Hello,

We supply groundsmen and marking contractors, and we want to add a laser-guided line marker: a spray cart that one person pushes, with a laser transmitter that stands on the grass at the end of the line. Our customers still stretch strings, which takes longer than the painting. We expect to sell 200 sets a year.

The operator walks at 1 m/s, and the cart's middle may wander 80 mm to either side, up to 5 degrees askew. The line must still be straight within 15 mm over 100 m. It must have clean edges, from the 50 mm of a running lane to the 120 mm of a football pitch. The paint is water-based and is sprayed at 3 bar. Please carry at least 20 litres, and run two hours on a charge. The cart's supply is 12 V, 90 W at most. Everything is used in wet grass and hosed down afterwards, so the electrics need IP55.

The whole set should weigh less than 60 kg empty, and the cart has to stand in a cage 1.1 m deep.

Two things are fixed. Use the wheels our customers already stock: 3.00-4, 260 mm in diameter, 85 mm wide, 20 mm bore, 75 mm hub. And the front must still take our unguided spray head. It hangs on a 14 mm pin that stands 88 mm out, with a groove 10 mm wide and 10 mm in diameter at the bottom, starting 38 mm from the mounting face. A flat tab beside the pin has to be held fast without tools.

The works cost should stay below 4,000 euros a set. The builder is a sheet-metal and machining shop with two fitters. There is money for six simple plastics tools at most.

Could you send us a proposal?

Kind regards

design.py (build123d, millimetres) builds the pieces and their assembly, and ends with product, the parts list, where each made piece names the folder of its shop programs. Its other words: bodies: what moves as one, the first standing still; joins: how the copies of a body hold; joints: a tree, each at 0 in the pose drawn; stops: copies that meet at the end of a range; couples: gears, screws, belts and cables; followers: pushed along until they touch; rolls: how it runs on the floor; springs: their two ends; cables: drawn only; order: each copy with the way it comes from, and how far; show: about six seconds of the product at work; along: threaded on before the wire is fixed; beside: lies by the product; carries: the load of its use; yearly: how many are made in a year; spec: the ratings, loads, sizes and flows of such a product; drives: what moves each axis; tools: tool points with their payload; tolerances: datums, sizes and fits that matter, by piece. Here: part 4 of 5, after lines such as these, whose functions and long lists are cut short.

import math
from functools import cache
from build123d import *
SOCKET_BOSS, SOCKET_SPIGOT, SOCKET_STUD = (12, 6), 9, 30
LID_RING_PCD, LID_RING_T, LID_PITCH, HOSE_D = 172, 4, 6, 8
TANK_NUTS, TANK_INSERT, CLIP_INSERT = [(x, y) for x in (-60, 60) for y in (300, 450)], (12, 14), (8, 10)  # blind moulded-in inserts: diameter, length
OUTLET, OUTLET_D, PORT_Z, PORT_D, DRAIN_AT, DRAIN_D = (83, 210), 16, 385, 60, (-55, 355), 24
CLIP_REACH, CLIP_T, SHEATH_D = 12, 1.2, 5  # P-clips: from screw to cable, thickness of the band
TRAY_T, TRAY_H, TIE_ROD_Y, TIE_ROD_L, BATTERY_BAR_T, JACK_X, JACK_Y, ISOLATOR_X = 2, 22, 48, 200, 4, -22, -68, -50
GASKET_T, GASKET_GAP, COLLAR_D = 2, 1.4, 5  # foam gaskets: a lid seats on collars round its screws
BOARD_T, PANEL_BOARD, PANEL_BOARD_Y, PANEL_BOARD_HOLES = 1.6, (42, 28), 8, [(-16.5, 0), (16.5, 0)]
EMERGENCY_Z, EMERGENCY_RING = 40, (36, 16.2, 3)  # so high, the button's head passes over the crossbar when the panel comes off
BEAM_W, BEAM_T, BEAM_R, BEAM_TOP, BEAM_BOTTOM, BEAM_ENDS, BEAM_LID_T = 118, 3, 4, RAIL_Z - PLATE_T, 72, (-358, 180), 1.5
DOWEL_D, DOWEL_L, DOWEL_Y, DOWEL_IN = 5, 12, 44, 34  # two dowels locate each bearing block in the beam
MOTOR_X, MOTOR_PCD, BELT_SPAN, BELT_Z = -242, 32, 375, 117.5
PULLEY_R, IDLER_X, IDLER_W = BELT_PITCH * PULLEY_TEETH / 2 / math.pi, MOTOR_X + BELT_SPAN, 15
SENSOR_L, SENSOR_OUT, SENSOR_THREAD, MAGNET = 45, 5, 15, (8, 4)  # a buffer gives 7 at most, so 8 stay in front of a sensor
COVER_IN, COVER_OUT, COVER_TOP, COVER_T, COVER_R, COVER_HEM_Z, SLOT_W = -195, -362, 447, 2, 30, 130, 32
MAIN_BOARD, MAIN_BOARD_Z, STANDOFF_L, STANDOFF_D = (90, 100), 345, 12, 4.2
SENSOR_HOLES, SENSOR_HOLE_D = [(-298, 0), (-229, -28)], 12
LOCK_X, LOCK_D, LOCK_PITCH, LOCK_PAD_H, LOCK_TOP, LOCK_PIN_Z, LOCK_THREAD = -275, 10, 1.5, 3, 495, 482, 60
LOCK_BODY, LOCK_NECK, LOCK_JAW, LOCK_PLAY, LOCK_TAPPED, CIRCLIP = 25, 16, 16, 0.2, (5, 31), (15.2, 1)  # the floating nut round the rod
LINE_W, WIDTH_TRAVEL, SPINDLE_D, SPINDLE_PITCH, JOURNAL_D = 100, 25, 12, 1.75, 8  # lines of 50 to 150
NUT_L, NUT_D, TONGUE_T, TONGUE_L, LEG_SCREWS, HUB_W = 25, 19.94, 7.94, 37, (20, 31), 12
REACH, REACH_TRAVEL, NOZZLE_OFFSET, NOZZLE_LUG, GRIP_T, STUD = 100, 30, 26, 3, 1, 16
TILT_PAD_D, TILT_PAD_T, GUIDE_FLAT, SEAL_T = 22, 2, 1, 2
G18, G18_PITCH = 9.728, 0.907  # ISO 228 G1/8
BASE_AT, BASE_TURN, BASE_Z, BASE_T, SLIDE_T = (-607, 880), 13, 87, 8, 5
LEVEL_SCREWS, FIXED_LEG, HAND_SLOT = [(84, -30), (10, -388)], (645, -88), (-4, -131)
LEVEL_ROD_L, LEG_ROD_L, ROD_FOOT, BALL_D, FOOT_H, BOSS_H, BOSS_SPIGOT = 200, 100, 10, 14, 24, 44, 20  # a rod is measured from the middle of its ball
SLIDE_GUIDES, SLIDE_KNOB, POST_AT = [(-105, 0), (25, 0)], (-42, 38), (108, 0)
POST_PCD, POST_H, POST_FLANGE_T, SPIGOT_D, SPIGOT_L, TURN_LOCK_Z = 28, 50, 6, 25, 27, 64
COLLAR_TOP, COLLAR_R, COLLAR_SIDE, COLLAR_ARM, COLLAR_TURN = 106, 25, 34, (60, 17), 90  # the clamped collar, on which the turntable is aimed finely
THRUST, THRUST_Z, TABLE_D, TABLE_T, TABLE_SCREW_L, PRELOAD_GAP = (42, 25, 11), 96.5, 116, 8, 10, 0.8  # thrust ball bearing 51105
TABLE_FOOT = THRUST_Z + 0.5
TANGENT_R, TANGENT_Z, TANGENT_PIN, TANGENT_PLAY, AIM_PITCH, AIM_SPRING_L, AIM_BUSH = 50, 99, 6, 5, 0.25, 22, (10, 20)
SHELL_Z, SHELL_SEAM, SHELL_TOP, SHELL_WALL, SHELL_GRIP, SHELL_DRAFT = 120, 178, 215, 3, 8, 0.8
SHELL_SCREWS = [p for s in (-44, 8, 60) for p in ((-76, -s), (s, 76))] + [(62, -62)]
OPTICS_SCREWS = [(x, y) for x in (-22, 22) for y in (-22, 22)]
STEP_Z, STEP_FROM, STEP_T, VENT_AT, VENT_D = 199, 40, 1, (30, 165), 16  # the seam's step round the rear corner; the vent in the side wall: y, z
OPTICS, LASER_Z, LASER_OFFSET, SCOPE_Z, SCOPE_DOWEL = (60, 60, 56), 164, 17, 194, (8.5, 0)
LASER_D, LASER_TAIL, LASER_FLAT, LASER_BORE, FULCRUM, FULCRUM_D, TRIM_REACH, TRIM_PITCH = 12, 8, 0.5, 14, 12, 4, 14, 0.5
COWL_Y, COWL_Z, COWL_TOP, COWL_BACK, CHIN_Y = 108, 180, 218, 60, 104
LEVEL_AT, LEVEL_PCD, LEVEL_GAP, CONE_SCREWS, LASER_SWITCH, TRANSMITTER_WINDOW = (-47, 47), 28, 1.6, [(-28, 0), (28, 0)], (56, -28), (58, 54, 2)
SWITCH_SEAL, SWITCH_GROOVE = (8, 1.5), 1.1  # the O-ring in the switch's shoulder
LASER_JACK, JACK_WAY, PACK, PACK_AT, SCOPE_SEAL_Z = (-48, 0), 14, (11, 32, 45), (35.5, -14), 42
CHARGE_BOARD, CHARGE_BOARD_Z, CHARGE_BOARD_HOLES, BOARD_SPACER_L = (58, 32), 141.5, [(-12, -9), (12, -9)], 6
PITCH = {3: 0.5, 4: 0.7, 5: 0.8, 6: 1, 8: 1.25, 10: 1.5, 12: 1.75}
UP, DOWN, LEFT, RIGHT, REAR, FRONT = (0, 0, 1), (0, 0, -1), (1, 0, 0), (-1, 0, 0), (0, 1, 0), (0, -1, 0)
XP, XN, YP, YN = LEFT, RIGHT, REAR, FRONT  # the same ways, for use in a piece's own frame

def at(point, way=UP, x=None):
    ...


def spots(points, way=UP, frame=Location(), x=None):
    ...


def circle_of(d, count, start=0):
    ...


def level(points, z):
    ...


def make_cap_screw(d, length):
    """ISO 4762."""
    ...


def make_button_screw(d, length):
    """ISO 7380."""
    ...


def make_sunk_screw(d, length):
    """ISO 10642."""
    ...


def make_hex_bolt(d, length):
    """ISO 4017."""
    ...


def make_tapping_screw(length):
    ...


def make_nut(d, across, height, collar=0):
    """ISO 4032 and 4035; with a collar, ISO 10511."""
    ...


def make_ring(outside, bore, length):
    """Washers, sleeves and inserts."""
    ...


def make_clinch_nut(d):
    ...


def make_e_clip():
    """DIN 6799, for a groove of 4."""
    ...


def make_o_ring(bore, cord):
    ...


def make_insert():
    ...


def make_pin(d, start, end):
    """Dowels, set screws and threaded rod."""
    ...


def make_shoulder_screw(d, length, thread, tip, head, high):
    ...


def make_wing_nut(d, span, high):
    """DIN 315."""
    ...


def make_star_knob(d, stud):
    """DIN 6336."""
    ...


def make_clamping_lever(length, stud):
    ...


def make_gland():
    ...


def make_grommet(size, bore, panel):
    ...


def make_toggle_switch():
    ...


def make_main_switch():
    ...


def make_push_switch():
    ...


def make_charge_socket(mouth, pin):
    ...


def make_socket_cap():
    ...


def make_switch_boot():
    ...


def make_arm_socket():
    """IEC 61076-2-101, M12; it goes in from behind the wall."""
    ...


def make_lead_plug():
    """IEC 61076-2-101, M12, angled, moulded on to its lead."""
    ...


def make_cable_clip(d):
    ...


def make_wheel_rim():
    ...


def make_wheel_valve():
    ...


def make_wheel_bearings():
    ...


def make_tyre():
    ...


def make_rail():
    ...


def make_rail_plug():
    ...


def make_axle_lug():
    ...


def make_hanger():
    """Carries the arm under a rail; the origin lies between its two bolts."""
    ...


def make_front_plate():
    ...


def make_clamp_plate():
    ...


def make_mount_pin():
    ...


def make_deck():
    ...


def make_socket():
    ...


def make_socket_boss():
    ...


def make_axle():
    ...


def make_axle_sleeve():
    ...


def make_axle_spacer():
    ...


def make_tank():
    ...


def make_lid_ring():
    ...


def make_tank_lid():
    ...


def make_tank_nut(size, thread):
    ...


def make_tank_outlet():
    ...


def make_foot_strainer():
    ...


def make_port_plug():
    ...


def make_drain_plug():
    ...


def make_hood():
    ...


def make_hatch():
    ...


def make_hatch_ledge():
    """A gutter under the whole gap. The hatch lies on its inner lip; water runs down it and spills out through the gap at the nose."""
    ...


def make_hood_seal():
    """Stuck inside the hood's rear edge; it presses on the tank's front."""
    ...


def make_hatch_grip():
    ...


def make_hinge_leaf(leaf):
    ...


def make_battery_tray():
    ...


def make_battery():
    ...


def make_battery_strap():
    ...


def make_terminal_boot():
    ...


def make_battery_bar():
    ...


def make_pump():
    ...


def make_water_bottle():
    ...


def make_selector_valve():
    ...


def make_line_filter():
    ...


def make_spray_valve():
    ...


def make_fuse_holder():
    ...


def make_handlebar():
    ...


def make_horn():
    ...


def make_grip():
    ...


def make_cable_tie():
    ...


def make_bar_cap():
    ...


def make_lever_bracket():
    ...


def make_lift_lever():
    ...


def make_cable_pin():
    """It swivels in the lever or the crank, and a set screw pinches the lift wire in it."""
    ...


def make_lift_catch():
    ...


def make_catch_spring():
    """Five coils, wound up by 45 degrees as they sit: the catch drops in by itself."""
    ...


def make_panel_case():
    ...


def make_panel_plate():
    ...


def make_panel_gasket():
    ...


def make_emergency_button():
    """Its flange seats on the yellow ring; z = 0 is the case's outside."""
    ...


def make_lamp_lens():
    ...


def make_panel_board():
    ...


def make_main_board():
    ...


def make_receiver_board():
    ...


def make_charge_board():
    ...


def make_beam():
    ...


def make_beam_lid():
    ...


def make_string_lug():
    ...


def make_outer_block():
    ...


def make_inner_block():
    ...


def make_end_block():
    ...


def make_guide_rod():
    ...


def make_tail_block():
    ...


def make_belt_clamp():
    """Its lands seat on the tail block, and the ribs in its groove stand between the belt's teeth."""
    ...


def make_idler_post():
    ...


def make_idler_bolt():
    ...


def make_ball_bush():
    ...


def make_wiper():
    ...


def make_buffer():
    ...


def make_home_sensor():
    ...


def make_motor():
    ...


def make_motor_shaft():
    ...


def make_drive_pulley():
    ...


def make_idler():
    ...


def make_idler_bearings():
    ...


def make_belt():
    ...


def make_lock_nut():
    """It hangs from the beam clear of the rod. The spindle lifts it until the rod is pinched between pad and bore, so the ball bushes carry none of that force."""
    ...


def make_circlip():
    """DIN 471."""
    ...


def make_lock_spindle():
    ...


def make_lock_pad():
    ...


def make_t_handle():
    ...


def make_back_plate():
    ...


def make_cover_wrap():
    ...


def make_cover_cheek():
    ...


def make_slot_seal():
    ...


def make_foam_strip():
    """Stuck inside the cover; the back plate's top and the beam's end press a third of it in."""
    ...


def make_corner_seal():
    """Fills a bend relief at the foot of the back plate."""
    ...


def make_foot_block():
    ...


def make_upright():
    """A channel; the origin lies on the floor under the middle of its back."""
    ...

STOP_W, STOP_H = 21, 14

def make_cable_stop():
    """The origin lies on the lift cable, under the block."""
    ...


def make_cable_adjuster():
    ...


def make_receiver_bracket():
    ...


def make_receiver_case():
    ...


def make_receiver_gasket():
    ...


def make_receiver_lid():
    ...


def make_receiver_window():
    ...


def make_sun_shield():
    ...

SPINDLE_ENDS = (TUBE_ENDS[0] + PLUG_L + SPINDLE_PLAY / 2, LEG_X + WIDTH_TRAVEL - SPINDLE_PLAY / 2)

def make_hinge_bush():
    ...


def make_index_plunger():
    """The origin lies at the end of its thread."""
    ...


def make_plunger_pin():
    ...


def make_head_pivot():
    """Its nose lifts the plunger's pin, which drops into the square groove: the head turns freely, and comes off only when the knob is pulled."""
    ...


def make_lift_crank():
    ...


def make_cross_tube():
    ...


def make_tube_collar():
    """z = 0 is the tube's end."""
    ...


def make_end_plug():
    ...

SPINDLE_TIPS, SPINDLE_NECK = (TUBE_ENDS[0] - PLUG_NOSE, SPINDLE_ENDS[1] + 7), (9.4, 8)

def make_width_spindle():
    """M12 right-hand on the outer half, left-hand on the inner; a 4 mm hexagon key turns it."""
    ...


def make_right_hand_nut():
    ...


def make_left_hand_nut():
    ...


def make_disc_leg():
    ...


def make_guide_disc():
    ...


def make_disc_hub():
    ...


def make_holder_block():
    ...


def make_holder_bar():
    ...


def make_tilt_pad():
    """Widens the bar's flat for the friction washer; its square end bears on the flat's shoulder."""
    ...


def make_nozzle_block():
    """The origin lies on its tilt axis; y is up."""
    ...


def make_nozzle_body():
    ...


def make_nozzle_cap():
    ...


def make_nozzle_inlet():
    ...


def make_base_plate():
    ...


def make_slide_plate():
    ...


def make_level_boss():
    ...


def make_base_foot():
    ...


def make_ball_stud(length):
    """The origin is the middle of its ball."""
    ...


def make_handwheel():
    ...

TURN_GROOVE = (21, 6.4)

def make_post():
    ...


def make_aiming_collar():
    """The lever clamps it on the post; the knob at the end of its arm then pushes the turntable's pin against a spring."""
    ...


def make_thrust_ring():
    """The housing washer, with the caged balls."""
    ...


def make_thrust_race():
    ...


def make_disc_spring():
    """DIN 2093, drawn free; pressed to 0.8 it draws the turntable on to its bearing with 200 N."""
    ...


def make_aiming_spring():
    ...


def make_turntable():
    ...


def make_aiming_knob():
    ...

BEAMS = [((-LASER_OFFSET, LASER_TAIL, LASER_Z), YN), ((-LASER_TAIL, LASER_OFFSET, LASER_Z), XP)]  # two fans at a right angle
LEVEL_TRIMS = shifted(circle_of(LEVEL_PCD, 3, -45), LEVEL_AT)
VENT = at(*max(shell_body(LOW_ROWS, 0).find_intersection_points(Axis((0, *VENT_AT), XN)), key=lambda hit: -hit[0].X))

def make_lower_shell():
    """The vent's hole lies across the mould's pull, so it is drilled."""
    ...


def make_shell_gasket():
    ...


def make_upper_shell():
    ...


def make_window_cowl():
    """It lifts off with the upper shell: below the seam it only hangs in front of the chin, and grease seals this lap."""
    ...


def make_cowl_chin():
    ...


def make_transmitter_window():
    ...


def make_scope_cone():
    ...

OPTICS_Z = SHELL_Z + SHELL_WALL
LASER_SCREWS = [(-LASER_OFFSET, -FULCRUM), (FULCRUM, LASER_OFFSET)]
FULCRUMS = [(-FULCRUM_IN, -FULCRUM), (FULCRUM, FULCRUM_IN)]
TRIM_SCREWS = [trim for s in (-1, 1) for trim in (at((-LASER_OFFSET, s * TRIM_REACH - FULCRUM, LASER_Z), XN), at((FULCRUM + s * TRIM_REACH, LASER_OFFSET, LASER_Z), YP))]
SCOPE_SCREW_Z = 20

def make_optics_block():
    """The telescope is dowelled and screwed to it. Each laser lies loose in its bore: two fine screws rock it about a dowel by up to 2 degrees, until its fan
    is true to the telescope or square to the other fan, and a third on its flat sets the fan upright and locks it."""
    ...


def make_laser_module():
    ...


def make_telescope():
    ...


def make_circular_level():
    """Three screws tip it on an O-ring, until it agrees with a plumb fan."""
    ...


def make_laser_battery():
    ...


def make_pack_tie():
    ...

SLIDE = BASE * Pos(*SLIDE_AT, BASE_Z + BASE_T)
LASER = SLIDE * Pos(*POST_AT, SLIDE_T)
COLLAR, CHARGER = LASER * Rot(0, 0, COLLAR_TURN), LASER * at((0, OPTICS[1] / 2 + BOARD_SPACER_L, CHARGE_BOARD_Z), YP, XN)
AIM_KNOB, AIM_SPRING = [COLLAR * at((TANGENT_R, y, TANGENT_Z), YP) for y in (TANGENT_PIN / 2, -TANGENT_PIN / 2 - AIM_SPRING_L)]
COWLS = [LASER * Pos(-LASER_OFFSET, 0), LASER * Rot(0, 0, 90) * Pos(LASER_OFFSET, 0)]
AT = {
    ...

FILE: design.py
    "Slide screw": spots(level(SLIDE_GUIDES, 0), UP, SLIDE),
    "Slide knob": [SLIDE * Pos(*SLIDE_KNOB, SLIDE_T)],
    "Post": [LASER], "Turntable": [LASER], "Lower shell": [LASER], "Upper shell": [LASER], "Telescope": [LASER],
    "Post screw": spots(level(circle_of(POST_PCD, 3), 0.2 - SLIDE_T), DOWN, LASER),
    "Turn lever": [COLLAR * at((TURN_GROOVE[0] / 2 + STUD, 0, TURN_LOCK_Z), XP, YP)],
    "Aiming collar": [COLLAR], "Aiming knob": [AIM_KNOB], "Aiming spring": [AIM_SPRING],
    "Aiming bush": [COLLAR * at((TANGENT_R, COLLAR_SIDE - AIM_BUSH[1], TANGENT_Z), YP)],
    "Thrust ring": [LASER * Pos(0, 0, THRUST_Z)], "Thrust race": [LASER * Pos(0, 0, THRUST_Z)],
    "Disc spring": [LASER * Pos(0, 0, TABLE_FOOT - TABLE_SCREW_L)],
    "Spring plug": [AIM_SPRING * at((0, 0, -8), DOWN)],
    "Tangent pin": [COLLAR * Pos(TANGENT_R, 0, COLLAR_TOP - 11)],
    "Table screw": [LASER * at((0, 0, TABLE_FOOT), DOWN)],
    "Scope seal": [LASER * Pos(0, 0, SHELL_TOP + SCOPE_SEAL_Z)],
    "Pack tie": [LASER * Pos(0, 0, OPTICS_Z + 20)],
    "Optics block": [LASER * Pos(0, 0, OPTICS_Z)],
    "Optics screw": spots(level(OPTICS_SCREWS, SHELL_Z - TABLE_T), DOWN, LASER),

    "Laser module": [LASER * at(*beam, UP) for beam in BEAMS],
    "Laser screw": spots(level(LASER_SCREWS, LASER_Z + LASER_D / 2 - LASER_FLAT + 8), UP, LASER),
    "Trim screw": [LASER * trim * Pos(0, 0, LASER_D / 2 + 8) for trim in TRIM_SCREWS],
    "Fulcrum pin": spots(level(FULCRUMS, OPTICS_Z + OPTICS[2] - 24.5), UP, LASER),
    "Scope dowel": [LASER * Pos(*SCOPE_DOWEL, OPTICS_Z + OPTICS[2] - 6)],
    "Scope screw": [LASER * at((0, 0, OPTICS_Z + SCOPE_SCREW_Z), DOWN)],
    "Laser socket": [LASER * at((*LASER_JACK, SHELL_Z), DOWN)], "Laser socket nut": [LASER * Pos(*LASER_JACK, OPTICS_Z)],
    "Charge board": [CHARGER],
    "Board spacer": spots(level(CHARGE_BOARD_HOLES, -BOARD_SPACER_L), UP, CHARGER),
    "Charge board screw": spots(level(CHARGE_BOARD_HOLES, BOARD_T), UP, CHARGER),
    "Shell vent": [LASER * VENT],
    "Shell gasket": [LASER * Pos(0, 0, SHELL_SEAM - GASKET_GAP)],
    "Laser battery": [LASER * Pos(*PACK_AT, OPTICS_Z)],
    "Shell screw": spots(level(SHELL_SCREWS, SHELL_SEAM + SHELL_WALL), UP, LASER),
    "Scope cone": [LASER * Pos(0, 0, SHELL_TOP)],
    "Cone screw": spots(level(CONE_SCREWS, SHELL_TOP + 3), UP, LASER),
    "Circular level": [LASER * Pos(*LEVEL_AT, SHELL_TOP + LEVEL_GAP)],
    "Level seal": [LASER * Pos(*LEVEL_AT, SHELL_TOP + LEVEL_GAP / 2)],
    "Level trim": spots(level(LEVEL_TRIMS, SHELL_TOP + LEVEL_GAP + 3), UP, LASER),
    "Laser switch": [LASER * Pos(*LASER_SWITCH, SHELL_TOP)], "Switch nut": [LASER * Pos(*LASER_SWITCH, SHELL_TOP)],
    "Switch seal": [LASER * Pos(*LASER_SWITCH, SHELL_TOP - SHELL_WALL - SWITCH_GROOVE / 2)],
    "Window cowl": COWLS, "Cowl chin": COWLS,
    "Transmitter window": [cowl * at((0, TRANSMITTER_WINDOW[2] - COWL_Y, COWL_Z), YN, XP) for cowl in COWLS],
}

if __name__ == "__main__":
    assembly = Compound(children=[
        *[place * make_rail() for place in AT["Rail"]],  # Rail
        *[place * make_rail_plug() for place in AT["Rail plug"]],  # Rail plug
        *[place * make_deck() for place in AT["Deck"]],  # Deck
        *[place * make_front_plate() for place in AT["Front plate"]],  # Front plate
        *[place * make_axle_lug() for place in AT["Axle lug"]],  # Axle lug
        *[place * make_hanger() for place in AT["Hanger"]],  # Hanger
        *[place * make_socket() for place in AT["Socket"]],  # Socket
        *[place * make_socket_boss() for place in AT["Socket boss"]],  # Socket boss
        *[place * make_axle_sleeve() for place in AT["Axle sleeve"]],  # Axle sleeve
        *[place * make_battery_tray() for place in AT["Battery tray"]],  # Battery tray
        *[place * make_axle() for place in AT["Axle"]],  # Axle
        *[place * make_axle_spacer() for place in AT["Axle spacer"]],  # Axle spacer
        *[place * make_wheel_rim() for place in AT["Wheel rim"]],  # Wheel rim
        *[place * make_tyre() for place in AT["Tyre"]],  # Tyre
        *[place * make_wheel_bearings() for place in AT["Wheel bearings"]],  # Wheel bearings
        *[place * make_wheel_valve() for place in AT["Tyre valve"]],  # Tyre valve
        *[place * make_ring(24, 13, 2.5) for place in AT["Axle washer"]],  # Axle washer
        *[place * make_nut(12, 18, 10.8, 3.6) for place in AT["Axle nut"]],  # Axle nut
        *[place * make_clamp_plate() for place in AT["Clamp plate"]],  # Clamp plate
        *[place * make_clamping_lever(63, 16) for place in AT["Mount lever"]],  # Mount lever
        *[place * make_hex_bolt(6, 12) for place in AT["Mount bolt"]],  # Mount bolt
        *[place * make_hex_bolt(6, 8) for place in AT["Blanking bolt"]],  # Blanking bolt
        *[place * make_mount_pin() for place in AT["Mount pin"]],  # Mount pin
        *[place * make_nut(10, 16, 8.4, 3) for place in AT["Mount nut"]],  # Mount nut
        *[place * make_battery() for place in AT["Battery"]],  # Battery
        *[place * make_battery_strap() for place in AT["Battery strap"]],  # Battery strap
        *[place * make_terminal_boot() for place in AT["Terminal boot"]],  # Terminal boot
        *[place * make_battery_bar() for place in AT["Battery bar"]],  # Battery bar
        *[place * make_pin(6, -TIE_ROD_L, 0) for place in AT["Tie rod"]],  # Tie rod
        *[place * make_nut(6, 10, 5.2) for place in AT["Tie rod nut"]],  # Tie rod nut
        *[place * make_wing_nut(6, 30, 15.6) for place in AT["Wing nut"]],  # Wing nut
        *[place * make_charge_socket(5.6, 2.1) for place in AT["Charge socket"]],  # Charge socket
        *[place * make_socket_cap() for place in AT["Socket cap"]],  # Socket cap
        *[place * make_nut(8, 13, 4) for place in AT["Jack nut"]],  # Jack nut
        *[place * make_main_switch() for place in AT["Main switch"]],  # Main switch
        *[place * make_switch_boot() for place in AT["Main switch nut"]],  # Main switch nut
        *[place * make_pump() for place in AT["Pump"]],  # Pump
        *[place * make_water_bottle() for place in AT["Water bottle"]],  # Water bottle
        *[place * make_selector_valve() for place in AT["Selector valve"]],  # Selector valve
        *[place * make_line_filter() for place in AT["Line filter"]],  # Line filter
        *[place * make_spray_valve() for place in AT["Spray valve"]],  # Spray valve
        *[place * make_fuse_holder() for place in AT["Fuse holder"]],  # Fuse holder
        *[place * make_button_screw(4, 14) for place in AT["Deck screw"]],  # Deck screw
        *[place * make_nut(4, 7, 3.2, 1.8) for place in AT["Deck nut"]],  # Deck nut
        *[place * make_clinch_nut(5) for place in AT["Hood nut"]],  # Hood nut
        *[place * make_tank() for place in AT["Tank"]],  # Tank
        *[place * make_tank_nut(TANK_INSERT, 6) for place in AT["Tank nut"]],  # Tank nut
        *[place * make_ring(17, 6.4, 3) for place in AT["Tank washer"]],  # Tank washer
        *[place * make_button_screw(6, 16) for place in AT["Tank screw"]],  # Tank screw
        *[place * make_tank_outlet() for place in AT["Tank outlet"]],  # Tank outlet
        *[place * make_nut(OUTLET_D, 24, 8) for place in AT["Outlet nut"]],  # Outlet nut
        *[place * make_foot_strainer() for place in AT["Foot strainer"]],  # Foot strainer
        *[place * make_port_plug() for place in AT["Port plug"]],  # Port plug
        *[place * make_drain_plug() for place in AT["Drain plug"]],  # Drain plug
        *[place * make_lid_ring() for place in AT["Lid ring"]],  # Lid ring
        *[place * make_tapping_screw(9.5) for place in AT["Ring screw"]],  # Ring screw
        *[place * make_tank_lid() for place in AT["Tank lid"]],  # Tank lid
        *[place * make_cable_clip(SHEATH_D) for place in AT["Cable clip"]],  # Cable clip
        *[place * make_tank_nut(CLIP_INSERT, 4) for place in AT["Clip insert"]],  # Clip insert
        *[place * make_button_screw(4, 8) for place in AT["Clip screw"]],  # Clip screw
        *[place * make_hood() for place in AT["Hood"]],  # Hood
        *[place * make_hatch() for place in AT["Hatch"]],  # Hatch
        *[place * make_hatch_ledge() for place in AT["Hatch ledge"]],  # Hatch ledge
        *[place * make_hood_seal() for place in AT["Hood seal"]],  # Hood seal
        *[place * make_button_screw(5, 10) for place in AT["Hood screw"]],  # Hood screw
        *[place * make_hatch_grip() for place in AT["Hatch grip"]],  # Hatch grip
        *[place * make_hinge_leaf("hood") for place in AT["Fixed leaf"]],  # Fixed leaf
        *[place * make_hinge_leaf("hatch") for place in AT["Strap leaf"]],  # Strap leaf
        *[place * make_button_screw(4, 14) for place in AT["Hinge screw"]],  # Hinge screw
        *[place * make_button_screw(4, 14) for place in AT["Strap screw"]],  # Strap screw
        *[place * make_nut(4, 7, 3.2, 1.8) for place in AT["Hinge nut"]],  # Hinge nut
        *[place * make_nut(4, 7, 3.2, 1.8) for place in AT["Strap nut"]],  # Strap nut
        *[place * make_handlebar() for place in AT["Handlebar"]],  # Handlebar
        *[place * make_horn() for place in AT["Horn"]],  # Horn
        *[place * make_grip() for place in AT["Grip"]],  # Grip
        *[place * make_star_knob(6, SOCKET_STUD) for place in AT["Socket knob"]],  # Socket knob
        *[place * make_cable_tie() for place in AT["Cable tie"]],  # Cable tie
        *[place * make_lever_bracket() for place in AT["Lever bracket"]],  # Lever bracket
        *[place * make_bar_cap() for place in AT["Bar cap"]],  # Bar cap
        *[place * make_cap_screw(4, 25) for place in AT["Cap screw"]],  # Cap screw
        *[place * make_lift_lever() for place in AT["Lift lever"]],  # Lift lever
        *[place * make_lift_catch() for place in AT["Lift catch"]],  # Lift catch
        *[place * make_catch_spring() for place in AT["Catch spring"]],  # Catch spring
        *[place * make_shoulder_screw(5, 6, 4, 8, 9, 4) for place in AT["Lever screw"]],  # Lever screw
        *[place * make_shoulder_screw(5, 10, 4, 8, 9, 4) for place in AT["Catch screw"]],  # Catch screw
        *[place * make_pin(3, 0, 20) for place in AT["Catch pin"]],  # Catch pin
        *[place * make_cable_pin() for place in AT["Cable pin"]],  # Cable pin
        *[place * make_e_clip() for place in AT["Pin clip"]],  # Pin clip
        *[place * make_pin(4, -6, 0) for place in AT["Wire screw"]],  # Wire screw
        *[place * make_panel_case() for place in AT["Panel case"]],  # Panel case
        *[place * make_insert() for place in AT["Panel insert"]],  # Panel insert
        *[place * make_gland() for place in AT["Panel gland"]],  # Panel gland
        *[place * make_nut(12, 18, 6) for place in AT["Panel gland nut"]],  # Panel gland nut
        *[place * make_panel_board() for place in AT["Panel board"]],  # Panel board
        *[place * make_tapping_screw(9.5) for place in AT["Panel board screw"]],  # Panel board screw
        *[place * make_panel_plate() for place in AT["Panel plate"]],  # Panel plate
        *[place * make_panel_gasket() for place in AT["Panel gasket"]],  # Panel gasket
        *[place * make_lamp_lens() for place in AT["Lamp lens"]],  # Lamp lens
        *[place * make_toggle_switch() for place in AT["Panel switch"]],  # Panel switch
        *[place * make_nut(6, 10, 3) for place in AT["Toggle nut"]],  # Toggle nut
        *[place * make_tapping_screw(9.5) for place in AT["Panel screw"]],  # Panel screw
        *[place * make_ring(*EMERGENCY_RING) for place in AT["Emergency ring"]],  # Emergency ring
        *[place * make_emergency_button() for place in AT["Emergency button"]],  # Emergency button
        *[place * make_nut(16, 19, 3) for place in AT["Emergency nut"]],  # Emergency nut
        *[place * make_beam() for place in AT["Beam"]],  # Beam
        *[place * make_back_plate() for place in AT["Back plate"]],  # Back plate
        *[place * make_cover_wrap() for place in AT["Cover wrap"]],  # Cover wrap
        *[place * make_slot_seal() for place in AT["Slot seal"]],  # Slot seal
        *[place * make_cap_screw(8, 20) for place in AT["Arm bolt"]],  # Arm bolt
        *[place * make_outer_block() for place in AT["Outer block"]],  # Outer block
        *[place * make_inner_block() for place in AT["Inner block"]],  # Inner block
        *[place * make_end_block() for place in AT["End block"]],  # End block
        *[place * make_cap_screw(5, 12) for place in AT["Block screw"]],  # Block screw
        *[place * make_pin(DOWEL_D, 0, DOWEL_L) for place in AT["Block dowel"]],  # Block dowel
        *[place * make_ball_bush() for place in AT["Ball bush"]],  # Ball bush
        *[place * make_button_screw(5, 8) for place in AT["Keeper screw"]],  # Keeper screw
        *[place * make_wiper() for place in AT["Wiper"]],  # Wiper
        *[place * make_buffer() for place in AT["Buffer"]],  # Buffer
        *[place * make_home_sensor() for place in AT["Home sensor"]],  # Home sensor
        *[place * make_nut(8, 13, 4) for place in AT["Sensor nut"]],  # Sensor nut
        *[place * make_grommet(SENSOR_HOLE_D, 3, BEAM_T) for place in AT["Sensor grommet"]],  # Sensor grommet
        *[place * make_beam_lid() for place in AT["Beam lid"]],  # Beam lid
        *[place * make_button_screw(4, 10) for place in AT["Lid screw"]],  # Lid screw
        *[place * make_string_lug() for place in AT["String lug"]],  # String lug
        *[place * make_button_screw(4, 14) for place in AT["Lug screw"]],  # Lug screw
        *[place * make_motor() for place in AT["Gear motor"]],  # Gear motor
        *[place * make_motor_shaft() for place in AT["Motor shaft"]],  # Motor shaft
        *[place * make_button_screw(4, 10) for place in AT["Motor screw"]],  # Motor screw
        *[place * make_drive_pulley() for place in AT["Drive pulley"]],  # Drive pulley
        *[place * make_pin(4, -6, 0) for place in AT["Pulley screw"]],  # Pulley screw
        *[place * make_idler() for place in AT["Idler"]],  # Idler
        *[place * make_idler_bearings() for place in AT["Idler bearings"]],  # Idler bearings
        *[place * make_idler_post() for place in AT["Idler post"]],  # Idler post
        *[place * make_idler_bolt() for place in AT["Idler bolt"]],  # Idler bolt
        *[place * make_nut(5, 8, 4.7, 1.5) for place in AT["Idler nut"]],  # Idler nut
        *[place * make_belt() for place in AT["Belt"]],  # Belt
        *[place * make_lock_nut() for place in AT["Lock nut"]],  # Lock nut
        *[place * make_circlip() for place in AT["Lock clip"]],  # Lock clip
        *[place * make_lock_spindle() for place in AT["Lock spindle"]],  # Lock spindle
        *[place * make_lock_pad() for place in AT["Lock pad"]],  # Lock pad
        *[place * make_t_handle() for place in AT["T-handle"]],  # T-handle
        *[place * make_ring(3, 1.8, 16) for place in AT["Handle pin"]],  # Handle pin
        *[place * make_grommet(14, LOCK_D + 0.1, COVER_T) for place in AT["Lock grommet"]],  # Lock grommet
        *[place * make_button_screw(5, 10) for place in AT["Back screw"]],  # Back screw
        *[place * make_gland() for place in AT["Arm gland"]],  # Arm gland
        *[place * make_nut(12, 18, 6) for place in AT["Gland nut"]],  # Gland nut
        *[place * make_arm_socket() for place in AT["Receiver socket"]],  # Receiver socket
        *[place * make_arm_socket() for place in AT["Panel socket"]],  # Panel socket
        *[place * make_nut(16, 19, 3) for place in AT["Socket nut"]],  # Socket nut
        *[place * make_lead_plug() for place in AT["Receiver plug"]],  # Receiver plug
        *[place * make_lead_plug() for place in AT["Panel plug"]],  # Panel plug
        *[place * make_cable_clip(HOSE_D) for place in AT["Hose clip"]],  # Hose clip
        *[place * make_clinch_nut(4) for place in AT["Clip nut"]],  # Clip nut
        *[place * make_ring(STANDOFF_D, 3, STANDOFF_L) for place in AT["Standoff"]],  # Standoff
        *[place * make_foam_strip() for place in AT["Foam strip"]],  # Foam strip
        *[place * make_corner_seal() for place in AT["Corner seal"]],  # Corner seal
        *[place * make_grommet(6, 0, BEAM_T) for place in AT["Key plug"]],  # Key plug
        *[place * make_clinch_nut(4) for place in AT["Beam nut"]],  # Beam nut
        *[place * make_clinch_nut(4) for place in AT["Cover nut"]],  # Cover nut
        *[place * make_clinch_nut(5) for place in AT["Back nut"]],  # Back nut
        *[place * make_main_board() for place in AT["Main board"]],  # Main board
        *[place * make_button_screw(3, 6) for place in AT["Main board screw"]],  # Main board screw
        *[place * make_cover_cheek() for place in AT["Cover cheek"]],  # Cover cheek
        *[place * make_button_screw(4, 8) for place in AT["Cover screw"]],  # Cover screw
        *[place * make_guide_rod() for place in AT["Guide rod"]],  # Guide rod
        *[place * make_tail_block() for place in AT["Tail block"]],  # Tail block
        *[place * make_cap_screw(8, 25) for place in AT["Tail screw"]],  # Tail screw
        *[place * make_belt_clamp() for place in AT["Belt clamp"]],  # Belt clamp
        *[place * make_cap_screw(3, 12) for place in AT["Clamp screw"]],  # Clamp screw
        *[place * make_foot_block() for place in AT["Foot block"]],  # Foot block
        *[place * make_cap_screw(8, 50) for place in AT["Foot screw"]],  # Foot screw
        *[place * make_hinge_bush() for place in AT["Hinge bush"]],  # Hinge bush
        *[place * make_index_plunger() for place in AT["Index plunger"]],  # Index plunger
        *[place * make_plunger_pin() for place in AT["Plunger pin"]],  # Plunger pin
        *[place * make_pin(MAGNET[0], 0, MAGNET[1]) for place in AT["Sensor magnet"]],  # Sensor magnet
        *[place * make_star_knob(5, STUD) for place in AT["Lock knob"]],  # Lock knob
        *[place * make_pin(6, 0, 30) for place in AT["Stop pin"]],  # Stop pin
        *[place * make_upright() for place in AT["Upright"]],  # Upright
        *[place * make_button_screw(6, 12) for place in AT["Upright screw"]],  # Upright screw
        *[place * make_cable_stop() for place in AT["Cable stop"]],  # Cable stop
        *[place * make_cap_screw(4, 16) for place in AT["Stop screw"]],  # Stop screw
        *[place * make_nut(4, 7, 3.2, 1.8) for place in AT["Stop nut"]],  # Stop nut
        *[place * make_nut(6, 10, 3.2) for place in AT["Adjuster nut"]],  # Adjuster nut
        *[place * make_cable_adjuster() for place in AT["Cable adjuster"]],  # Cable adjuster
        *[place * make_receiver_bracket() for place in AT["Receiver bracket"]],  # Receiver bracket
        *[place * make_button_screw(5, 14) for place in AT["Bracket screw"]],  # Bracket screw
        *[place * make_nut(5, 8, 4.7, 1.5) for place in AT["Bracket nut"]],  # Bracket nut
        *[place * make_receiver_case() for place in AT["Receiver case"]],  # Receiver case
        *[place * make_tapping_screw(9.5) for place in AT["Case screw"]],  # Case screw
        *[place * make_gland() for place in AT["Receiver gland"]],  # Receiver gland
        *[place * make_nut(12, 18, 6) for place in AT["Receiver gland nut"]],  # Receiver gland nut
        *[place * make_receiver_board() for place in AT["Receiver board"]],  # Receiver board
        *[place * make_tapping_screw(9.5) for place in AT["Receiver board screw"]],  # Receiver board screw
        *[place * make_receiver_gasket() for place in AT["Receiver gasket"]],  # Receiver gasket
        *[place * make_receiver_lid() for place in AT["Receiver lid"]],  # Receiver lid
        *[place * make_receiver_window() for place in AT["Receiver window"]],  # Receiver window
        *[place * make_receiver_window() for place in AT["Band filter"]],  # Band filter
        *[place * make_sun_shield() for place in AT["Sun shield"]],  # Sun shield
        *[place * make_tapping_screw(13) for place in AT["Receiver screw"]],  # Receiver screw
        *[place * make_cross_tube() for place in AT["Cross tube"]],  # Cross tube
        *[place * make_width_spindle() for place in AT["Width spindle"]],  # Width spindle
        *[place * make_head_pivot() for place in AT["Head pivot"]],  # Head pivot
        *[place * make_lift_crank() for place in AT["Lift crank"]],  # Lift crank
        *[place * make_cap_screw(4, 12) for place in AT["Crank screw"]],  # Crank screw
        *[place * make_end_plug() for place in AT["End plug"]],  # End plug
        *[place * make_button_screw(4, 8) for place in AT["Tube screw"]],  # Tube screw
        *[place * make_tube_collar() for place in AT["Tube collar"]],  # Tube collar
        *[place * make_button_screw(4, 10) for place in AT["Collar screw"]],  # Collar screw
        *[place * make_right_hand_nut() for place in AT["Right hand nut"]],  # Right hand nut
        *[place * make_left_hand_nut() for place in AT["Left hand nut"]],  # Left hand nut
        *[place * make_disc_leg() for place in AT["Disc leg"]],  # Disc leg
        *[place * make_button_screw(4, 12) for place in AT["Leg screw"]],  # Leg screw
        *[place * make_guide_disc() for place in AT["Guide disc"]],  # Guide disc
        *[place * make_disc_hub() for place in AT["Disc hub"]],  # Disc hub
        *[place * make_shoulder_screw(8, HUB_W, 6, 11, 13, 1.5) for place in AT["Disc screw"]],  # Disc screw
        *[place * make_wing_nut(6, 30, 15.6) for place in AT["Disc nut"]],  # Disc nut
        *[place * make_button_screw(3, 10) for place in AT["Hub screw"]],  # Hub screw
        *[place * make_holder_block() for place in AT["Holder block"]],  # Holder block
        *[place * make_star_knob(5, STUD) for place in AT["Holder knob"]],  # Holder knob
        *[place * make_star_knob(5, STUD) for place in AT["Nozzle knob"]],  # Nozzle knob
        *[place * make_ring(TILT_PAD_D, 5.3, GRIP_T) for place in AT["Friction washer"]],  # Friction washer
        *[place * make_tilt_pad() for place in AT["Tilt pad"]],  # Tilt pad
        *[place * make_holder_bar() for place in AT["Holder bar"]],  # Holder bar
        *[place * make_ring(18, 6.4, 1.6) for place in AT["Bar washer"]],  # Bar washer
        *[place * make_hex_bolt(6, 12) for place in AT["Bar screw"]],  # Bar screw
        *[place * make_ring(3, 1.8, 16) for place in AT["Bar pin"]],  # Bar pin
        *[place * make_nozzle_block() for place in AT["Nozzle block"]],  # Nozzle block
        *[place * make_nozzle_body() for place in AT["Nozzle body"]],  # Nozzle body
        *[place * make_nozzle_cap() for place in AT["Nozzle cap"]],  # Nozzle cap
        *[place * make_nozzle_inlet() for place in AT["Nozzle inlet"]],  # Nozzle inlet
        *[place * make_ring(15.9, 10.4, SEAL_T) for place in AT["Nozzle seal"]],  # Nozzle seal
        *[place * make_base_plate() for place in AT["Base plate"]],  # Base plate
        *[place * make_level_boss() for place in AT["Level boss"]],  # Level boss
        *[place * make_nut(20, 30, 10) for place in AT["Boss nut"]],  # Boss nut
        *[place * make_nut(10, 16, 8.4) for place in AT["Handwheel nut"]],  # Handwheel nut
        *[place * make_ball_stud(LEVEL_ROD_L) for place in AT["Level rod"]],  # Level rod
        *[place * make_handwheel() for place in AT["Handwheel"]],  # Handwheel
        *[place * make_ball_stud(LEG_ROD_L) for place in AT["Leg rod"]],  # Leg rod
        *[place * make_nut(10, 16, 8.4) for place in AT["Leg nut"]],  # Leg nut
        *[place * make_base_foot() for place in AT["Base foot"]],  # Base foot
        *[place * make_slide_plate() for place in AT["Slide plate"]],  # Slide plate
        *[place * make_shoulder_screw(5, 6, 4, 8, 9, 4) for place in AT["Slide screw"]],  # Slide screw
        *[place * make_star_knob(6, 12) for place in AT["Slide knob"]],  # Slide knob
        *[place * make_post() for place in AT["Post"]],  # Post
        *[place * make_turntable() for place in AT["Turntable"]],  # Turntable
        *[place * make_lower_shell() for place in AT["Lower shell"]],  # Lower shell
        *[place * make_upper_shell() for place in AT["Upper shell"]],  # Upper shell
        *[place * make_telescope() for place in AT["Telescope"]],  # Telescope
        *[place * make_sunk_screw(5, 16) for place in AT["Post screw"]],  # Post screw
        *[place * make_clamping_lever(63, STUD) for place in AT["Turn lever"]],  # Turn lever
        *[place * make_aiming_knob() for place in AT["Aiming knob"]],  # Aiming knob
        *[place * make_aiming_collar() for place in AT["Aiming collar"]],  # Aiming collar
        *[place * make_ring(AIM_BUSH[0], 8, AIM_BUSH[1]) for place in AT["Aiming bush"]],  # Aiming bush
        *[place * make_thrust_ring() for place in AT["Thrust ring"]],  # Thrust ring
        *[place * make_thrust_race() for place in AT["Thrust race"]],  # Thrust race
        *[place * make_disc_spring() for place in AT["Disc spring"]],  # Disc spring
        *[place * make_aiming_spring() for place in AT["Aiming spring"]],  # Aiming spring
        *[place * make_pin(8, -8, 0) for place in AT["Spring plug"]],  # Spring plug
        *[place * make_pin(TANGENT_PIN, 0, 24) for place in AT["Tangent pin"]],  # Tangent pin
        *[place * make_shoulder_screw(10, TABLE_SCREW_L, 8, 13, 16, 7) for place in AT["Table screw"]],  # Table screw
        *[place * make_o_ring(24, 2) for place in AT["Scope seal"]],  # Scope seal
        *[place * make_pack_tie() for place in AT["Pack tie"]],  # Pack tie
        *[place * make_optics_block() for place in AT["Optics block"]],  # Optics block
        *[place * make_cap_screw(5, 20) for place in AT["Optics screw"]],  # Optics screw
        *[place * make_laser_module() for place in AT["Laser module"]],  # Laser module
        *[place * make_pin(4, -8, 0) for place in AT["Laser screw"]],  # Laser screw
        *[place * make_pin(4, -8, 0) for place in AT["Trim screw"]],  # Trim screw
        *[place * make_pin(FULCRUM_D, 0, 24) for place in AT["Fulcrum pin"]],  # Fulcrum pin
        *[place * make_pin(3, 0, 10) for place in AT["Scope dowel"]],  # Scope dowel
        *[place * make_cap_screw(5, 35) for place in AT["Scope screw"]],  # Scope screw
        *[place * make_laser_battery() for place in AT["Laser battery"]],  # Laser battery
        *[place * make_charge_socket(3.9, 1.3) for place in AT["Laser socket"]],  # Laser socket
        *[place * make_nut(8, 10, 2) for place in AT["Laser socket nut"]],  # Laser socket nut
        *[place * make_charge_board() for place in AT["Charge board"]],  # Charge board
        *[place * make_ring(6, 3.2, BOARD_SPACER_L) for place in AT["Board spacer"]],  # Board spacer
        *[place * make_button_screw(3, 12) for place in AT["Charge board screw"]],  # Charge board screw
        *[place * make_grommet(VENT_D + 0.4, 0, 3.4) for place in AT["Shell vent"]],  # Shell vent
        *[place * make_shell_gasket() for place in AT["Shell gasket"]],  # Shell gasket
        *[place * make_tapping_screw(13) for place in AT["Shell screw"]],  # Shell screw
        *[place * make_scope_cone() for place in AT["Scope cone"]],  # Scope cone
        *[place * make_tapping_screw(9.5) for place in AT["Cone screw"]],  # Cone screw
        *[place * make_circular_level() for place in AT["Circular level"]],  # Circular level
        *[place * make_o_ring(20, 2) for place in AT["Level seal"]],  # Level seal
        *[place * make_tapping_screw(9.5) for place in AT["Level trim"]],  # Level trim
        *[place * make_push_switch() for place in AT["Laser switch"]],  # Laser switch
        *[place * make_o_ring(*SWITCH_SEAL) for place in AT["Switch seal"]],  # Switch seal
        *[place * make_nut(8, 13, 4) for place in AT["Switch nut"]],  # Switch nut
        *[place * make_window_cowl() for place in AT["Window cowl"]],  # Window cowl
        *[place * make_cowl_chin() for place in AT["Cowl chin"]],  # Cowl chin
        *[place * make_transmitter_window() for place in AT["Transmitter window"]],  # Transmitter window
    ])


# ---------------------------------------------------------------- the product
STEEL, BAR_STEEL, STAINLESS = "mild steel S235", "free-cutting steel 11SMnPb30", "stainless steel 304"
ALUMINIUM, SHEET = "aluminium 6061-T6", "aluminium 5052-H32"
BLACK_COAT, PALE_COAT, ZINC, RUBBER = "black paint", "#dde3ea paint", "zinc steel", "black rubber"
BLACK, WHITE, BLUE, PALE_GREY = "black plastic", "#e6ecf0 plastic", "#1d44c4 plastic", "#b4bcc8 plastic"
WHEEL = "ribbed pneumatic wheel 3.00-4 on a steel rim, ball bearings, bore 20, 150 kg"
GEAR_MOTOR = "planetary gear motor 42 mm, 12 V 40 W, 5.2:1, 0.6 N m, 530 rpm, with encoder"
IDLER_PULLEY = "idler pulley T5, 16 teeth, 10 mm belt, two ball bearings, bore 5"
TANK_LID, STRAP_HINGE = "vented tank lid 216 with screw ring", "strap hinge 40 x 70, nylon, steel pin"
SPRAY_NOZZLE = "nozzle body G1/8 with bayonet cap, tip filter and even-fan tip"
CLAMPING_LEVER, SMALL_KNOB = "clamping lever 63 with M6 x 16 stud, zinc", "star knob 25, M5x16 stud, DIN 6336"
LEVELLING_FOOT = "ball-jointed levelling foot 60, M10 stud cut to length"
EMERGENCY_STOP = "emergency stop button, M16 x 1.5 bush, red head 30, sealed yellow ring 36 x 3, latching, turn to release, one break contact 30 V 1 A, IP65"
INDEX_PLUNGER, THRUST_BEARING = "index plunger M10 x 1, pin 5, stainless, spring 6 to 15 N", "thrust ball bearing 51105, 25 x 42 x 11, stainless"
SHOULDER_SCREW, SPRING_PIN = "shoulder screw 5 x 6, M4, 12.9", "spring pin 3 x 16, ISO 8752"


def male(d, start, end, pitch=None, centre=(0, 0)):
    return {"male": True, "d": d, "pitch": pitch or PITCH[d], "from": [*centre, start], "to": [*centre, end]}


def female(*sizes, **more):
    return male(*sizes, **more) | {"male": False}


def made(material, finish, *threads):
    return {"material": material, "finish": finish} | ({"threads": list(threads)} if threads else {})


def unit(name, material, finish, grams, *threads):
    return {"bought": name, "grams": grams} | made(material, finish, *threads)


def entry(name, piece):
    if isinstance(piece, str):  # it works in wet grass and is hosed down: its fasteners are stainless
        return {"bought": piece + " stainless" * piece.startswith(("ISO", "DIN315", "ROD", "TAPPING"))}
    return piece if "bought" in piece else {"folder": name.lower().replace(" ", "_")} | piece


PIECES = {
    "Rail": made(STEEL, BLACK_COAT),
    "Rail plug": unit("tube plug 25 x 25 x 2, ribbed", "LDPE", BLACK, 4),
    "Deck": made(STEEL, BLACK_COAT),
    "Front plate": made(STEEL, BLACK_COAT),
    "Axle lug": made(STEEL, BLACK_COAT),
    "Hanger": made(STEEL, BLACK_COAT),
    "Socket": made(STEEL, BLACK_COAT),
    "Socket boss": made(STEEL, BLACK_COAT),
    "Axle sleeve": made(STEEL, BLACK_COAT),
    "Battery tray": made(STEEL, BLACK_COAT),
    "Axle": made(BAR_STEEL, ZINC),
    "Axle spacer": made(STEEL, ZINC),
    "Wheel rim": unit(WHEEL, "steel", "white paint", 814),
    "Tyre": unit(WHEEL, "rubber", RUBBER, 1080),
    "Wheel bearings": unit(WHEEL, "steel", "steel", 242),
    "Tyre valve": unit(WHEEL, "rubber", RUBBER, 6),
    "Axle washer": "ISO7089 M12",
    "Axle nut": "ISO7040 M12",
    "Clamp plate": made(STEEL, "dark grey paint"),
    "Mount lever": unit(CLAMPING_LEVER, "zinc", "chrome", 68, male(6, 0, -16)),
    "Mount bolt": "ISO4017 M6x12",
    "Blanking bolt": "ISO4017 M6x8",
    "Mount pin": made(BAR_STEEL, ZINC),
    "Mount nut": "ISO7040 M10",
    "Battery": unit("sealed lead-acid battery 12 V 18 Ah, 181 x 77 x 167", "ABS", "dark grey plastic", 5400),
    "Battery strap": unit("sewn lifting loop of polypropylene webbing 20 x 0.8", "PP", BLACK, 6) | {"flexible": True},
    "Terminal boot": unit("battery terminal boot, EPDM", "rubber EPDM", RUBBER, 3),
    "Battery bar": made(STEEL, ZINC),
    "Tie rod": f"ROD M6x{TIE_ROD_L}",
    "Tie rod nut": "ISO4032 M6",
    "Wing nut": "DIN315 M6",
    "Charge socket": "JACK 5.5x2.1",
    "Socket cap": unit("sealing cap for a DC panel socket, EPDM", "rubber EPDM", RUBBER, 1),
    "Jack nut": "ISO4035 M8x1",
    "Main switch": unit("sealed toggle switch M12, on-off, 12 V 20 A, with potted leads, IP67", "brass", "chrome", 26, male(12, 0.5, 12, 1)),
    "Main switch nut": unit("sealing boot with brass nut M12x1, hexagon 17", "brass", RUBBER, 6, female(12, 0, 6, 1)),
    "Pump": unit("diaphragm pump 12 V 24 W, 3 bar, 3 L/min, with bypass and 8 mm push-in ports", "PP", BLACK, 650),
    "Water bottle": unit("washer bottle 1.1 L with foot, vented cap and 8 mm push-in port", "HDPE", WHITE, 160),
    "Selector valve": unit("three-way ball valve with foot, 8 mm push-in ports", "PP", "grey plastic", 70),
    "Line filter": unit("line filter 50 mesh with foot, 8 mm push-in ports", "PP", BLACK, 55),
    "Spray valve": unit("solenoid valve 12 V 5 W, normally closed, IP65, with foot and 8 mm push-in ports", "PA6", BLACK, 150),
    "Fuse holder": unit("sealed fuse holder with cap and blade fuse 10 A, IP67", "PA6", BLACK, 22),
    "Deck screw": "ISO7380 M4x14",
    "Deck nut": "ISO10511 M4",
    "Hood nut": "CLINCH M5",
    "Tank": made("HDPE", WHITE),
    "Tank nut": unit("blind moulding insert M6, 12 x 14, knurled, brass", "brass", "brass", 10, female(6, 0, TANK_INSERT[1] - 2)),
    "Tank washer": unit("thick washer 6.4 x 17 x 3 (DIN 7349), stainless", "stainless steel", STAINLESS, 4.6),
    "Tank screw": "ISO7380 M6x16",
    "Tank outlet": unit("bulkhead union M16 x 1.5 with bonded EPDM seal, 8 mm push-in ports", "PP", BLACK, 14, male(OUTLET_D, 0, -15, 1.5)),
    "Outlet nut": unit("back nut M16 x 1.5, polypropylene", "PP", BLACK, 2, female(OUTLET_D, 0, 8, 1.5)),
    "Foot strainer": unit("weighted foot strainer 44, 30 mesh, 8 mm push-in port", "stainless steel", STAINLESS, 70),
    "Port plug": unit("barbed bung 60 for a wall of 4, EPDM", "rubber EPDM", "light grey rubber", 55),
    "Drain plug": unit("barbed bung 24 with pull, for a wall of 4, EPDM", "rubber EPDM", RUBBER, 11),
    "Lid ring": unit(TANK_LID, "PP", BLACK, 60, female(144, LID_RING_T, -16, LID_PITCH)),
    "Ring screw": "TAPPING 2.9x9.5",
    "Tank lid": unit(TANK_LID, "PP", BLACK, 240, male(144, 0, -16, LID_PITCH)),
    "Cable clip": unit("P-clip 5, nylon", "PA6", BLACK, 1),
    "Clip insert": unit("blind moulding insert M4, 8 x 10, knurled, brass", "brass", "brass", 3.4, female(4, 0, CLIP_INSERT[1] - 2)),
    "Clip screw": "ISO7380 M4x8",
    "Hood": made("ASA", BLUE),
    "Hatch": made("ASA", BLUE),
    "Hatch ledge": made("ASA", BLACK),
    "Hood seal": unit("self-adhesive closed-cell EPDM foam strip 10 x 10", "foam", RUBBER, 7),
    "Hood screw": "ISO7380 M5x10",
    "Hatch grip": made("PA12", BLACK),
    "Fixed leaf": unit(STRAP_HINGE, "PA6", BLACK, 6),
    "Strap leaf": unit(STRAP_HINGE, "PA6", BLACK, 7),
    "Hinge screw": "ISO7380 M4x14",
    "Strap screw": "ISO7380 M4x14",
    "Hinge nut": "ISO10511 M4",
    "Strap nut": "ISO10511 M4",
    "Handlebar": made(STAINLESS, STAINLESS),
    "Horn": made(STAINLESS, STAINLESS),
    "Grip": unit("handle grip 20 x 95, closed end", "rubber", "light grey rubber", 25),
    "Socket knob": unit("star knob 32, M6x30 stud, DIN 6336", "PA6", BLACK, 18, male(6, 0, -SOCKET_STUD)),
    "Cable tie": unit("cable tie 3.6 x 140, nylon, 180 N", "PA6", BLACK, 0.6) | {"flexible": True},
    "Lever bracket": made(ALUMINIUM, "black anodised aluminium"),
    "Bar cap": made(ALUMINIUM, "black anodised aluminium"),
    "Cap screw": "ISO4762 M4x25",
    "Lift lever": made(SHEET, "aluminium"),
    "Lift catch": made(STAINLESS, STAINLESS),
    "Catch spring": unit("torsion spring, wire 0.7, 7.9 outside, 5 coils, 0.35 N mm a degree, stainless", "stainless spring steel 301", STAINLESS, 0.5) | {"flexible": True},
    "Lever screw": unit(SHOULDER_SCREW, "steel", "blackened steel", 3.4, male(4, 0, -8)),
    "Catch screw": unit("shoulder screw 5 x 10, M4, 12.9", "steel", "blackened steel", 4, male(4, 0, -8)),
    "Catch pin": "ISO2338 3x20",
    "Cable pin": made("stainless steel 303", STAINLESS),
    "Pin clip": "DIN6799 4",
    "Wire screw": "ISO4026 M4x6",

    "Panel case": made("PA12", BLACK),
    "Panel insert": "INSERT M4x6",
    "Panel gland": "GLAND M12",
    "Panel gland nut": "ISO4035 M12x1.5",
    "Panel board": made("FR4", "green plastic"),
    "Panel board screw": "TAPPING 2.9x9.5",
    "Panel plate": made(SHEET, "grey paint"),
    "Panel gasket": made("foam", RUBBER),
    "Lamp lens": unit("light pipe 3 x 3 with domed flange", "PC", "clear", 0.1),
    "Panel switch": unit("sealed toggle switch, on-off, 30 V 3 A, M6 x 0.75 bush", "steel", "chrome", 5, male(6, -3, 5, 0.75)),
    "Toggle nut": "ISO4035 M6x0.75",
    "Panel screw": "TAPPING 2.9x9.5",
    "Emergency ring": unit(EMERGENCY_STOP, "PA6", "#f0c020 plastic", 3),
    "Emergency button": unit(EMERGENCY_STOP, "PA6", "#b0142c plastic", 18, male(16, EMERGENCY_RING[2], -10, 1.5)),
    "Emergency nut": unit("thin panel nut M16x1.5, hexagon 19, 3 thick, brass", "brass", "nickel", 2.8, female(16, 0, 3, 1.5)),
    "Beam": made(SHEET, BLACK_COAT),
    "Back plate": made(SHEET, BLACK_COAT),
    "Cover wrap": made(SHEET, BLACK_COAT),
    "Slot seal": made("rubber EPDM", RUBBER),
    "Arm bolt": "ISO4762 M8x20",
    "Outer block": made(ALUMINIUM, "aluminium"),
    "Inner block": made(ALUMINIUM, "aluminium"),
    "End block": made(ALUMINIUM, "aluminium"),
    "Block screw": "ISO4762 M5x12",
    "Block dowel": "ISO2338 5x12",
    "Ball bush": unit("linear ball bush 16 x 28 x 37, stainless, sealed, 774 N", "stainless steel", STAINLESS, 69),
    "Keeper screw": "ISO7380 M5x8",
    "Wiper": unit("rod wiper 16 x 24 x 5, NBR", "rubber NBR", RUBBER, 2),
    "Buffer": unit("rubber buffer 20 x 20, M6 stud", "rubber NR", RUBBER, 14, male(6, 0, -12)),
    "Home sensor": unit("magnetic proximity sensor M8 x 45, switching 45 mm from its magnet, 10-30 V, PNP", "stainless steel", STAINLESS, 18, male(8, 0, SENSOR_L, 1)),
    "Sensor nut": "ISO4035 M8x1",
    "Sensor grommet": unit("slit rubber grommet 12 x 3, panel 3", "rubber", RUBBER, 1) | {"flexible": True},
    "Beam lid": made(SHEET, BLACK_COAT),
    "Lid screw": "ISO7380 M4x10",
    "String lug": made(STEEL, BLACK_COAT),
    "Lug screw": "ISO7380 M4x14",
    "Gear motor": unit(GEAR_MOTOR, "steel", "steel", 560, *[female(4, 0, -8, centre=p) for p in circle_of(MOTOR_PCD, 4, 45)]),
    "Motor shaft": unit(GEAR_MOTOR, "steel", "steel", 12),
    "Motor screw": "ISO7380 M4x10",
    "Drive pulley": unit("flanged pulley T5, 16 teeth, 10 mm belt, bore 8, one set screw", "aluminium", "aluminium", 19, {"male": False, "d": 4, "pitch": 0.7, "from": [9, 0, -IDLER_W / 2 - 3], "to": [4, 0, -IDLER_W / 2 - 3]}),
    "Pulley screw": "ISO4026 M4x6",
    "Idler": unit(IDLER_PULLEY, "aluminium", "aluminium", 12),
    "Idler bearings": unit(IDLER_PULLEY, "stainless steel", STAINLESS, 10),
    "Idler post": made(ALUMINIUM, "aluminium"),
    "Idler bolt": unit("carriage bolt M5 x 35, DIN 603, zinc plated", "steel", ZINC, 6.3, male(5, -19, -35)),
    "Idler nut": "ISO7040 M5",
    "Belt": unit("timing belt T5 x 830, 10 wide, steel cords", "rubber", RUBBER, 20),
    "Lock nut": made("brass C360", "brass", female(LOCK_D, *LOCK_TAPPED)),
    "Lock clip": unit("external circlip 16 x 1, DIN 471, stainless", "stainless spring steel 301", STAINLESS, 0.8) | {"flexible": True},
    "Lock spindle": made("stainless steel 303", "blackened steel"),
    "Lock pad": made("brass C360", "brass"),
    "T-handle": unit("T-handle 80, plain bore 10, cross-drilled", "PA6", BLACK, 24),
    "Handle pin": unit(SPRING_PIN, "spring steel", "blackened steel", 0.5),
    "Lock grommet": unit("rubber grommet 14 x 10, panel 2", "rubber", RUBBER, 1) | {"flexible": True},
    "Back screw": "ISO7380 M5x10",
    "Arm gland": "GLAND M12",
    "Gland nut": "ISO4035 M12x1.5",
    "Receiver socket": unit("circular socket M12, 4 poles, rear mounting, with leads and keyed board plug, IP67", "brass", "nickel", 20, male(16, 0, 10, 1.5), female(12, 10, 1, 1)),
    "Panel socket": unit("circular socket M12, 8 poles, rear mounting, with leads and keyed board plug, IP67", "brass", "nickel", 20, male(16, 0, 10, 1.5), female(12, 10, 1, 1)),
    "Socket nut": unit("thin panel nut M16x1.5, hexagon 19, 3 thick, brass", "brass", "nickel", 2.8, female(16, 0, 3, 1.5)),
    "Receiver plug": unit("angled circular plug M12, 4 poles, moulded on to its lead, 30 high, IP67", "PA6", BLACK, 15, male(12, 0, 8.5, 1)),
    "Panel plug": unit("angled circular plug M12, 8 poles, moulded on to its lead, 30 high, IP67", "PA6", BLACK, 15, male(12, 0, 8.5, 1)),
    "Hose clip": unit("P-clip 8, nylon", "PA6", BLACK, 1),
    "Clip nut": "CLINCH M4",
    "Standoff": "STANDOFF M3x12",
    "Foam strip": unit("self-adhesive closed-cell EPDM foam tape 9 x 3", "foam", RUBBER, 0.5),
    "Corner seal": made("foam", RUBBER),
    "Key plug": unit("blanking grommet 6, panel 3", "rubber", RUBBER, 0.4) | {"flexible": True},
    "Beam nut": "CLINCH M4",
    "Cover nut": "CLINCH M4",
    "Back nut": "CLINCH M5",
    "Main board": made("FR4", "green plastic"),
    "Main board screw": "ISO7380 M3x6",
    "Cover cheek": made(SHEET, BLACK_COAT),
    "Cover screw": "ISO7380 M4x8",
    "Guide rod": made("hardened shaft steel", "chrome"),
    "Tail block": made(ALUMINIUM, "aluminium"),
    "Tail screw": "ISO4762 M8x25",
    "Belt clamp": made(ALUMINIUM, "aluminium"),
    "Clamp screw": "ISO4762 M3x12",
    "Foot block": made(ALUMINIUM, "aluminium"),
    "Foot screw": "ISO4762 M8x50",
    "Hinge bush": unit("flanged plain bush 16 x 18 x 12, flange 24, plastic", "POM", "grey plastic", 1.2),
    "Index plunger": unit(INDEX_PLUNGER, "stainless steel", STAINLESS, 14, male(10, 0, 17, 1)),
    "Plunger pin": unit(INDEX_PLUNGER, "stainless steel", BLACK, 11),
    "Sensor magnet": "MAGNET 8x4",
    "Lock knob": unit(SMALL_KNOB, "PA6", BLACK, 8.6, male(5, 0, -STUD)),
    "Stop pin": unit("hardened dowel pin 6 m6 x 30, steel, ISO 8734", "hardened steel", "steel", 6.7),
    "Upright": made(SHEET, "aluminium"),
    "Upright screw": "ISO7380 M6x12",
    "Cable stop": made(ALUMINIUM, "aluminium", female(6, 0, STOP_H)),
    "Stop screw": "ISO4762 M4x16",
    "Stop nut": "ISO10511 M4",
    "Adjuster nut": "ISO4035 M6",
    "Cable adjuster": unit("Bowden cable adjuster M6 x 18", "steel", ZINC, 7, male(6, 0, -18)),
    "Receiver bracket": made(SHEET, "aluminium"),
    "Bracket screw": "ISO7380 M5x14",
    "Bracket nut": "ISO7040 M5",
    "Receiver case": made("PA12", BLACK),
    "Case screw": "TAPPING 2.9x9.5",
    "Receiver gland": "GLAND M12",
    "Receiver gland nut": "ISO4035 M12x1.5",
    "Receiver board": made("FR4", "green plastic"),
    "Receiver board screw": "TAPPING 2.9x9.5",
    "Receiver gasket": made("foam", RUBBER),
    "Receiver lid": made("PA12", BLACK),
    "Receiver window": made("acrylic", "#701018 plastic"),
    "Band filter": unit("interference filter 635 nm, 20 nm wide, 54 x 20 x 2", "glass", "#701018 plastic", 5.4),
    "Sun shield": made("PA12", BLACK),
    "Receiver screw": "TAPPING 2.9x13",
    "Cross tube": made(ALUMINIUM, "aluminium"),
    "Width spindle": made("stainless steel 303", STAINLESS, male(SPINDLE_D, SPINDLE_ENDS[0], -SPINDLE_NECK[1]), male(SPINDLE_D, SPINDLE_NECK[1], SPINDLE_ENDS[1])),
    "Head pivot": made("stainless steel 303", STAINLESS),
    "Lift crank": made(STAINLESS, STAINLESS),
    "Crank screw": "ISO4762 M4x12",
    "End plug": made(ALUMINIUM, "aluminium"),
    "Tube screw": "ISO7380 M4x8",
    "Tube collar": made("stainless steel 303", STAINLESS),
    "Collar screw": "ISO7380 M4x10",
    "Right hand nut": made("brass C360", "nickel", female(SPINDLE_D, 0, -NUT_L)),
    "Left hand nut": made("brass C360", "nickel", female(SPINDLE_D, 0, -NUT_L)),
    "Disc leg": made(STAINLESS, STAINLESS),
    "Leg screw": "ISO7380 M4x12",
    "Guide disc": made("PVC", "#3c4046 plastic"),
    "Disc hub": made("acetal (POM)", WHITE),
    "Disc screw": unit("shoulder screw 8 x 12, M6, extra-low head 13 x 1.5, stainless", "stainless steel", STAINLESS, 8.5, male(6, 0, -11)),
    "Disc nut": "DIN315 M6",
    "Hub screw": "ISO7380 M3x10",
    "Holder block": made(ALUMINIUM, "aluminium"),
    "Holder knob": unit(SMALL_KNOB, "PA6", BLACK, 8.6, male(5, 0, -STUD)),
    "Nozzle knob": unit(SMALL_KNOB, "PA6", BLACK, 8.6, male(5, 0, -STUD)),
    "Friction washer": unit("rubber washer 5.3 x 22 x 1, NBR 90 Shore A", "rubber NBR", RUBBER, 0.5),
    "Tilt pad": made(STAINLESS, STAINLESS),
    "Holder bar": made("stainless steel 303", STAINLESS),
    "Bar washer": unit("wide washer 6.4 x 18, stainless", "stainless steel", STAINLESS, 2.8),
    "Bar screw": "ISO4017 M6x12",
    "Bar pin": unit(SPRING_PIN, "spring steel", "blackened steel", 0.5),
    "Nozzle block": made("brass C360", "nickel"),
    "Nozzle body": unit(SPRAY_NOZZLE, "PA6", BLACK, 9, male(G18, 0, -8, G18_PITCH)),
    "Nozzle cap": unit(SPRAY_NOZZLE, "POM", "#b0142c plastic", 6),
    "Nozzle inlet": unit("anti-drip check valve G1/8, 8 mm push-in port", "brass", "chrome", 42, male(G18, 0, -8, G18_PITCH)),
    "Nozzle seal": unit("bonded seal G 1/8, 10.37 x 15.88 x 2.03, stainless with EPDM lip", "stainless steel", STAINLESS, 1.4),
    "Base plate": made(SHEET, PALE_COAT, female(10, 0, BASE_T, centre=FIXED_LEG)),
    "Level boss": made(ALUMINIUM, "black anodised aluminium", male(20, -4, -BOSS_SPIGOT, 1.5), female(10, BOSS_H, BOSS_H - 15)),
    "Boss nut": "ISO4035 M20x1.5",
    "Handwheel nut": "ISO4032 M10",
    "Level rod": unit(LEVELLING_FOOT, "stainless steel", STAINLESS, 112, male(10, FOOT_H - ROD_FOOT, LEVEL_ROD_L)),
    "Handwheel": unit("spoked handwheel 75 with handle, M10 bush", "PA6", BLACK, 60, female(10, -18, -4)),
    "Leg rod": unit(LEVELLING_FOOT, "stainless steel", STAINLESS, 62, male(10, FOOT_H - ROD_FOOT, LEG_ROD_L)),
    "Leg nut": "ISO4032 M10",
    "Base foot": unit(LEVELLING_FOOT, "PA6", BLACK, 24),
    "Slide plate": made(SHEET, PALE_COAT),
    "Slide screw": unit(SHOULDER_SCREW, "steel", "blackened steel", 3.4, male(4, 0, -8)),
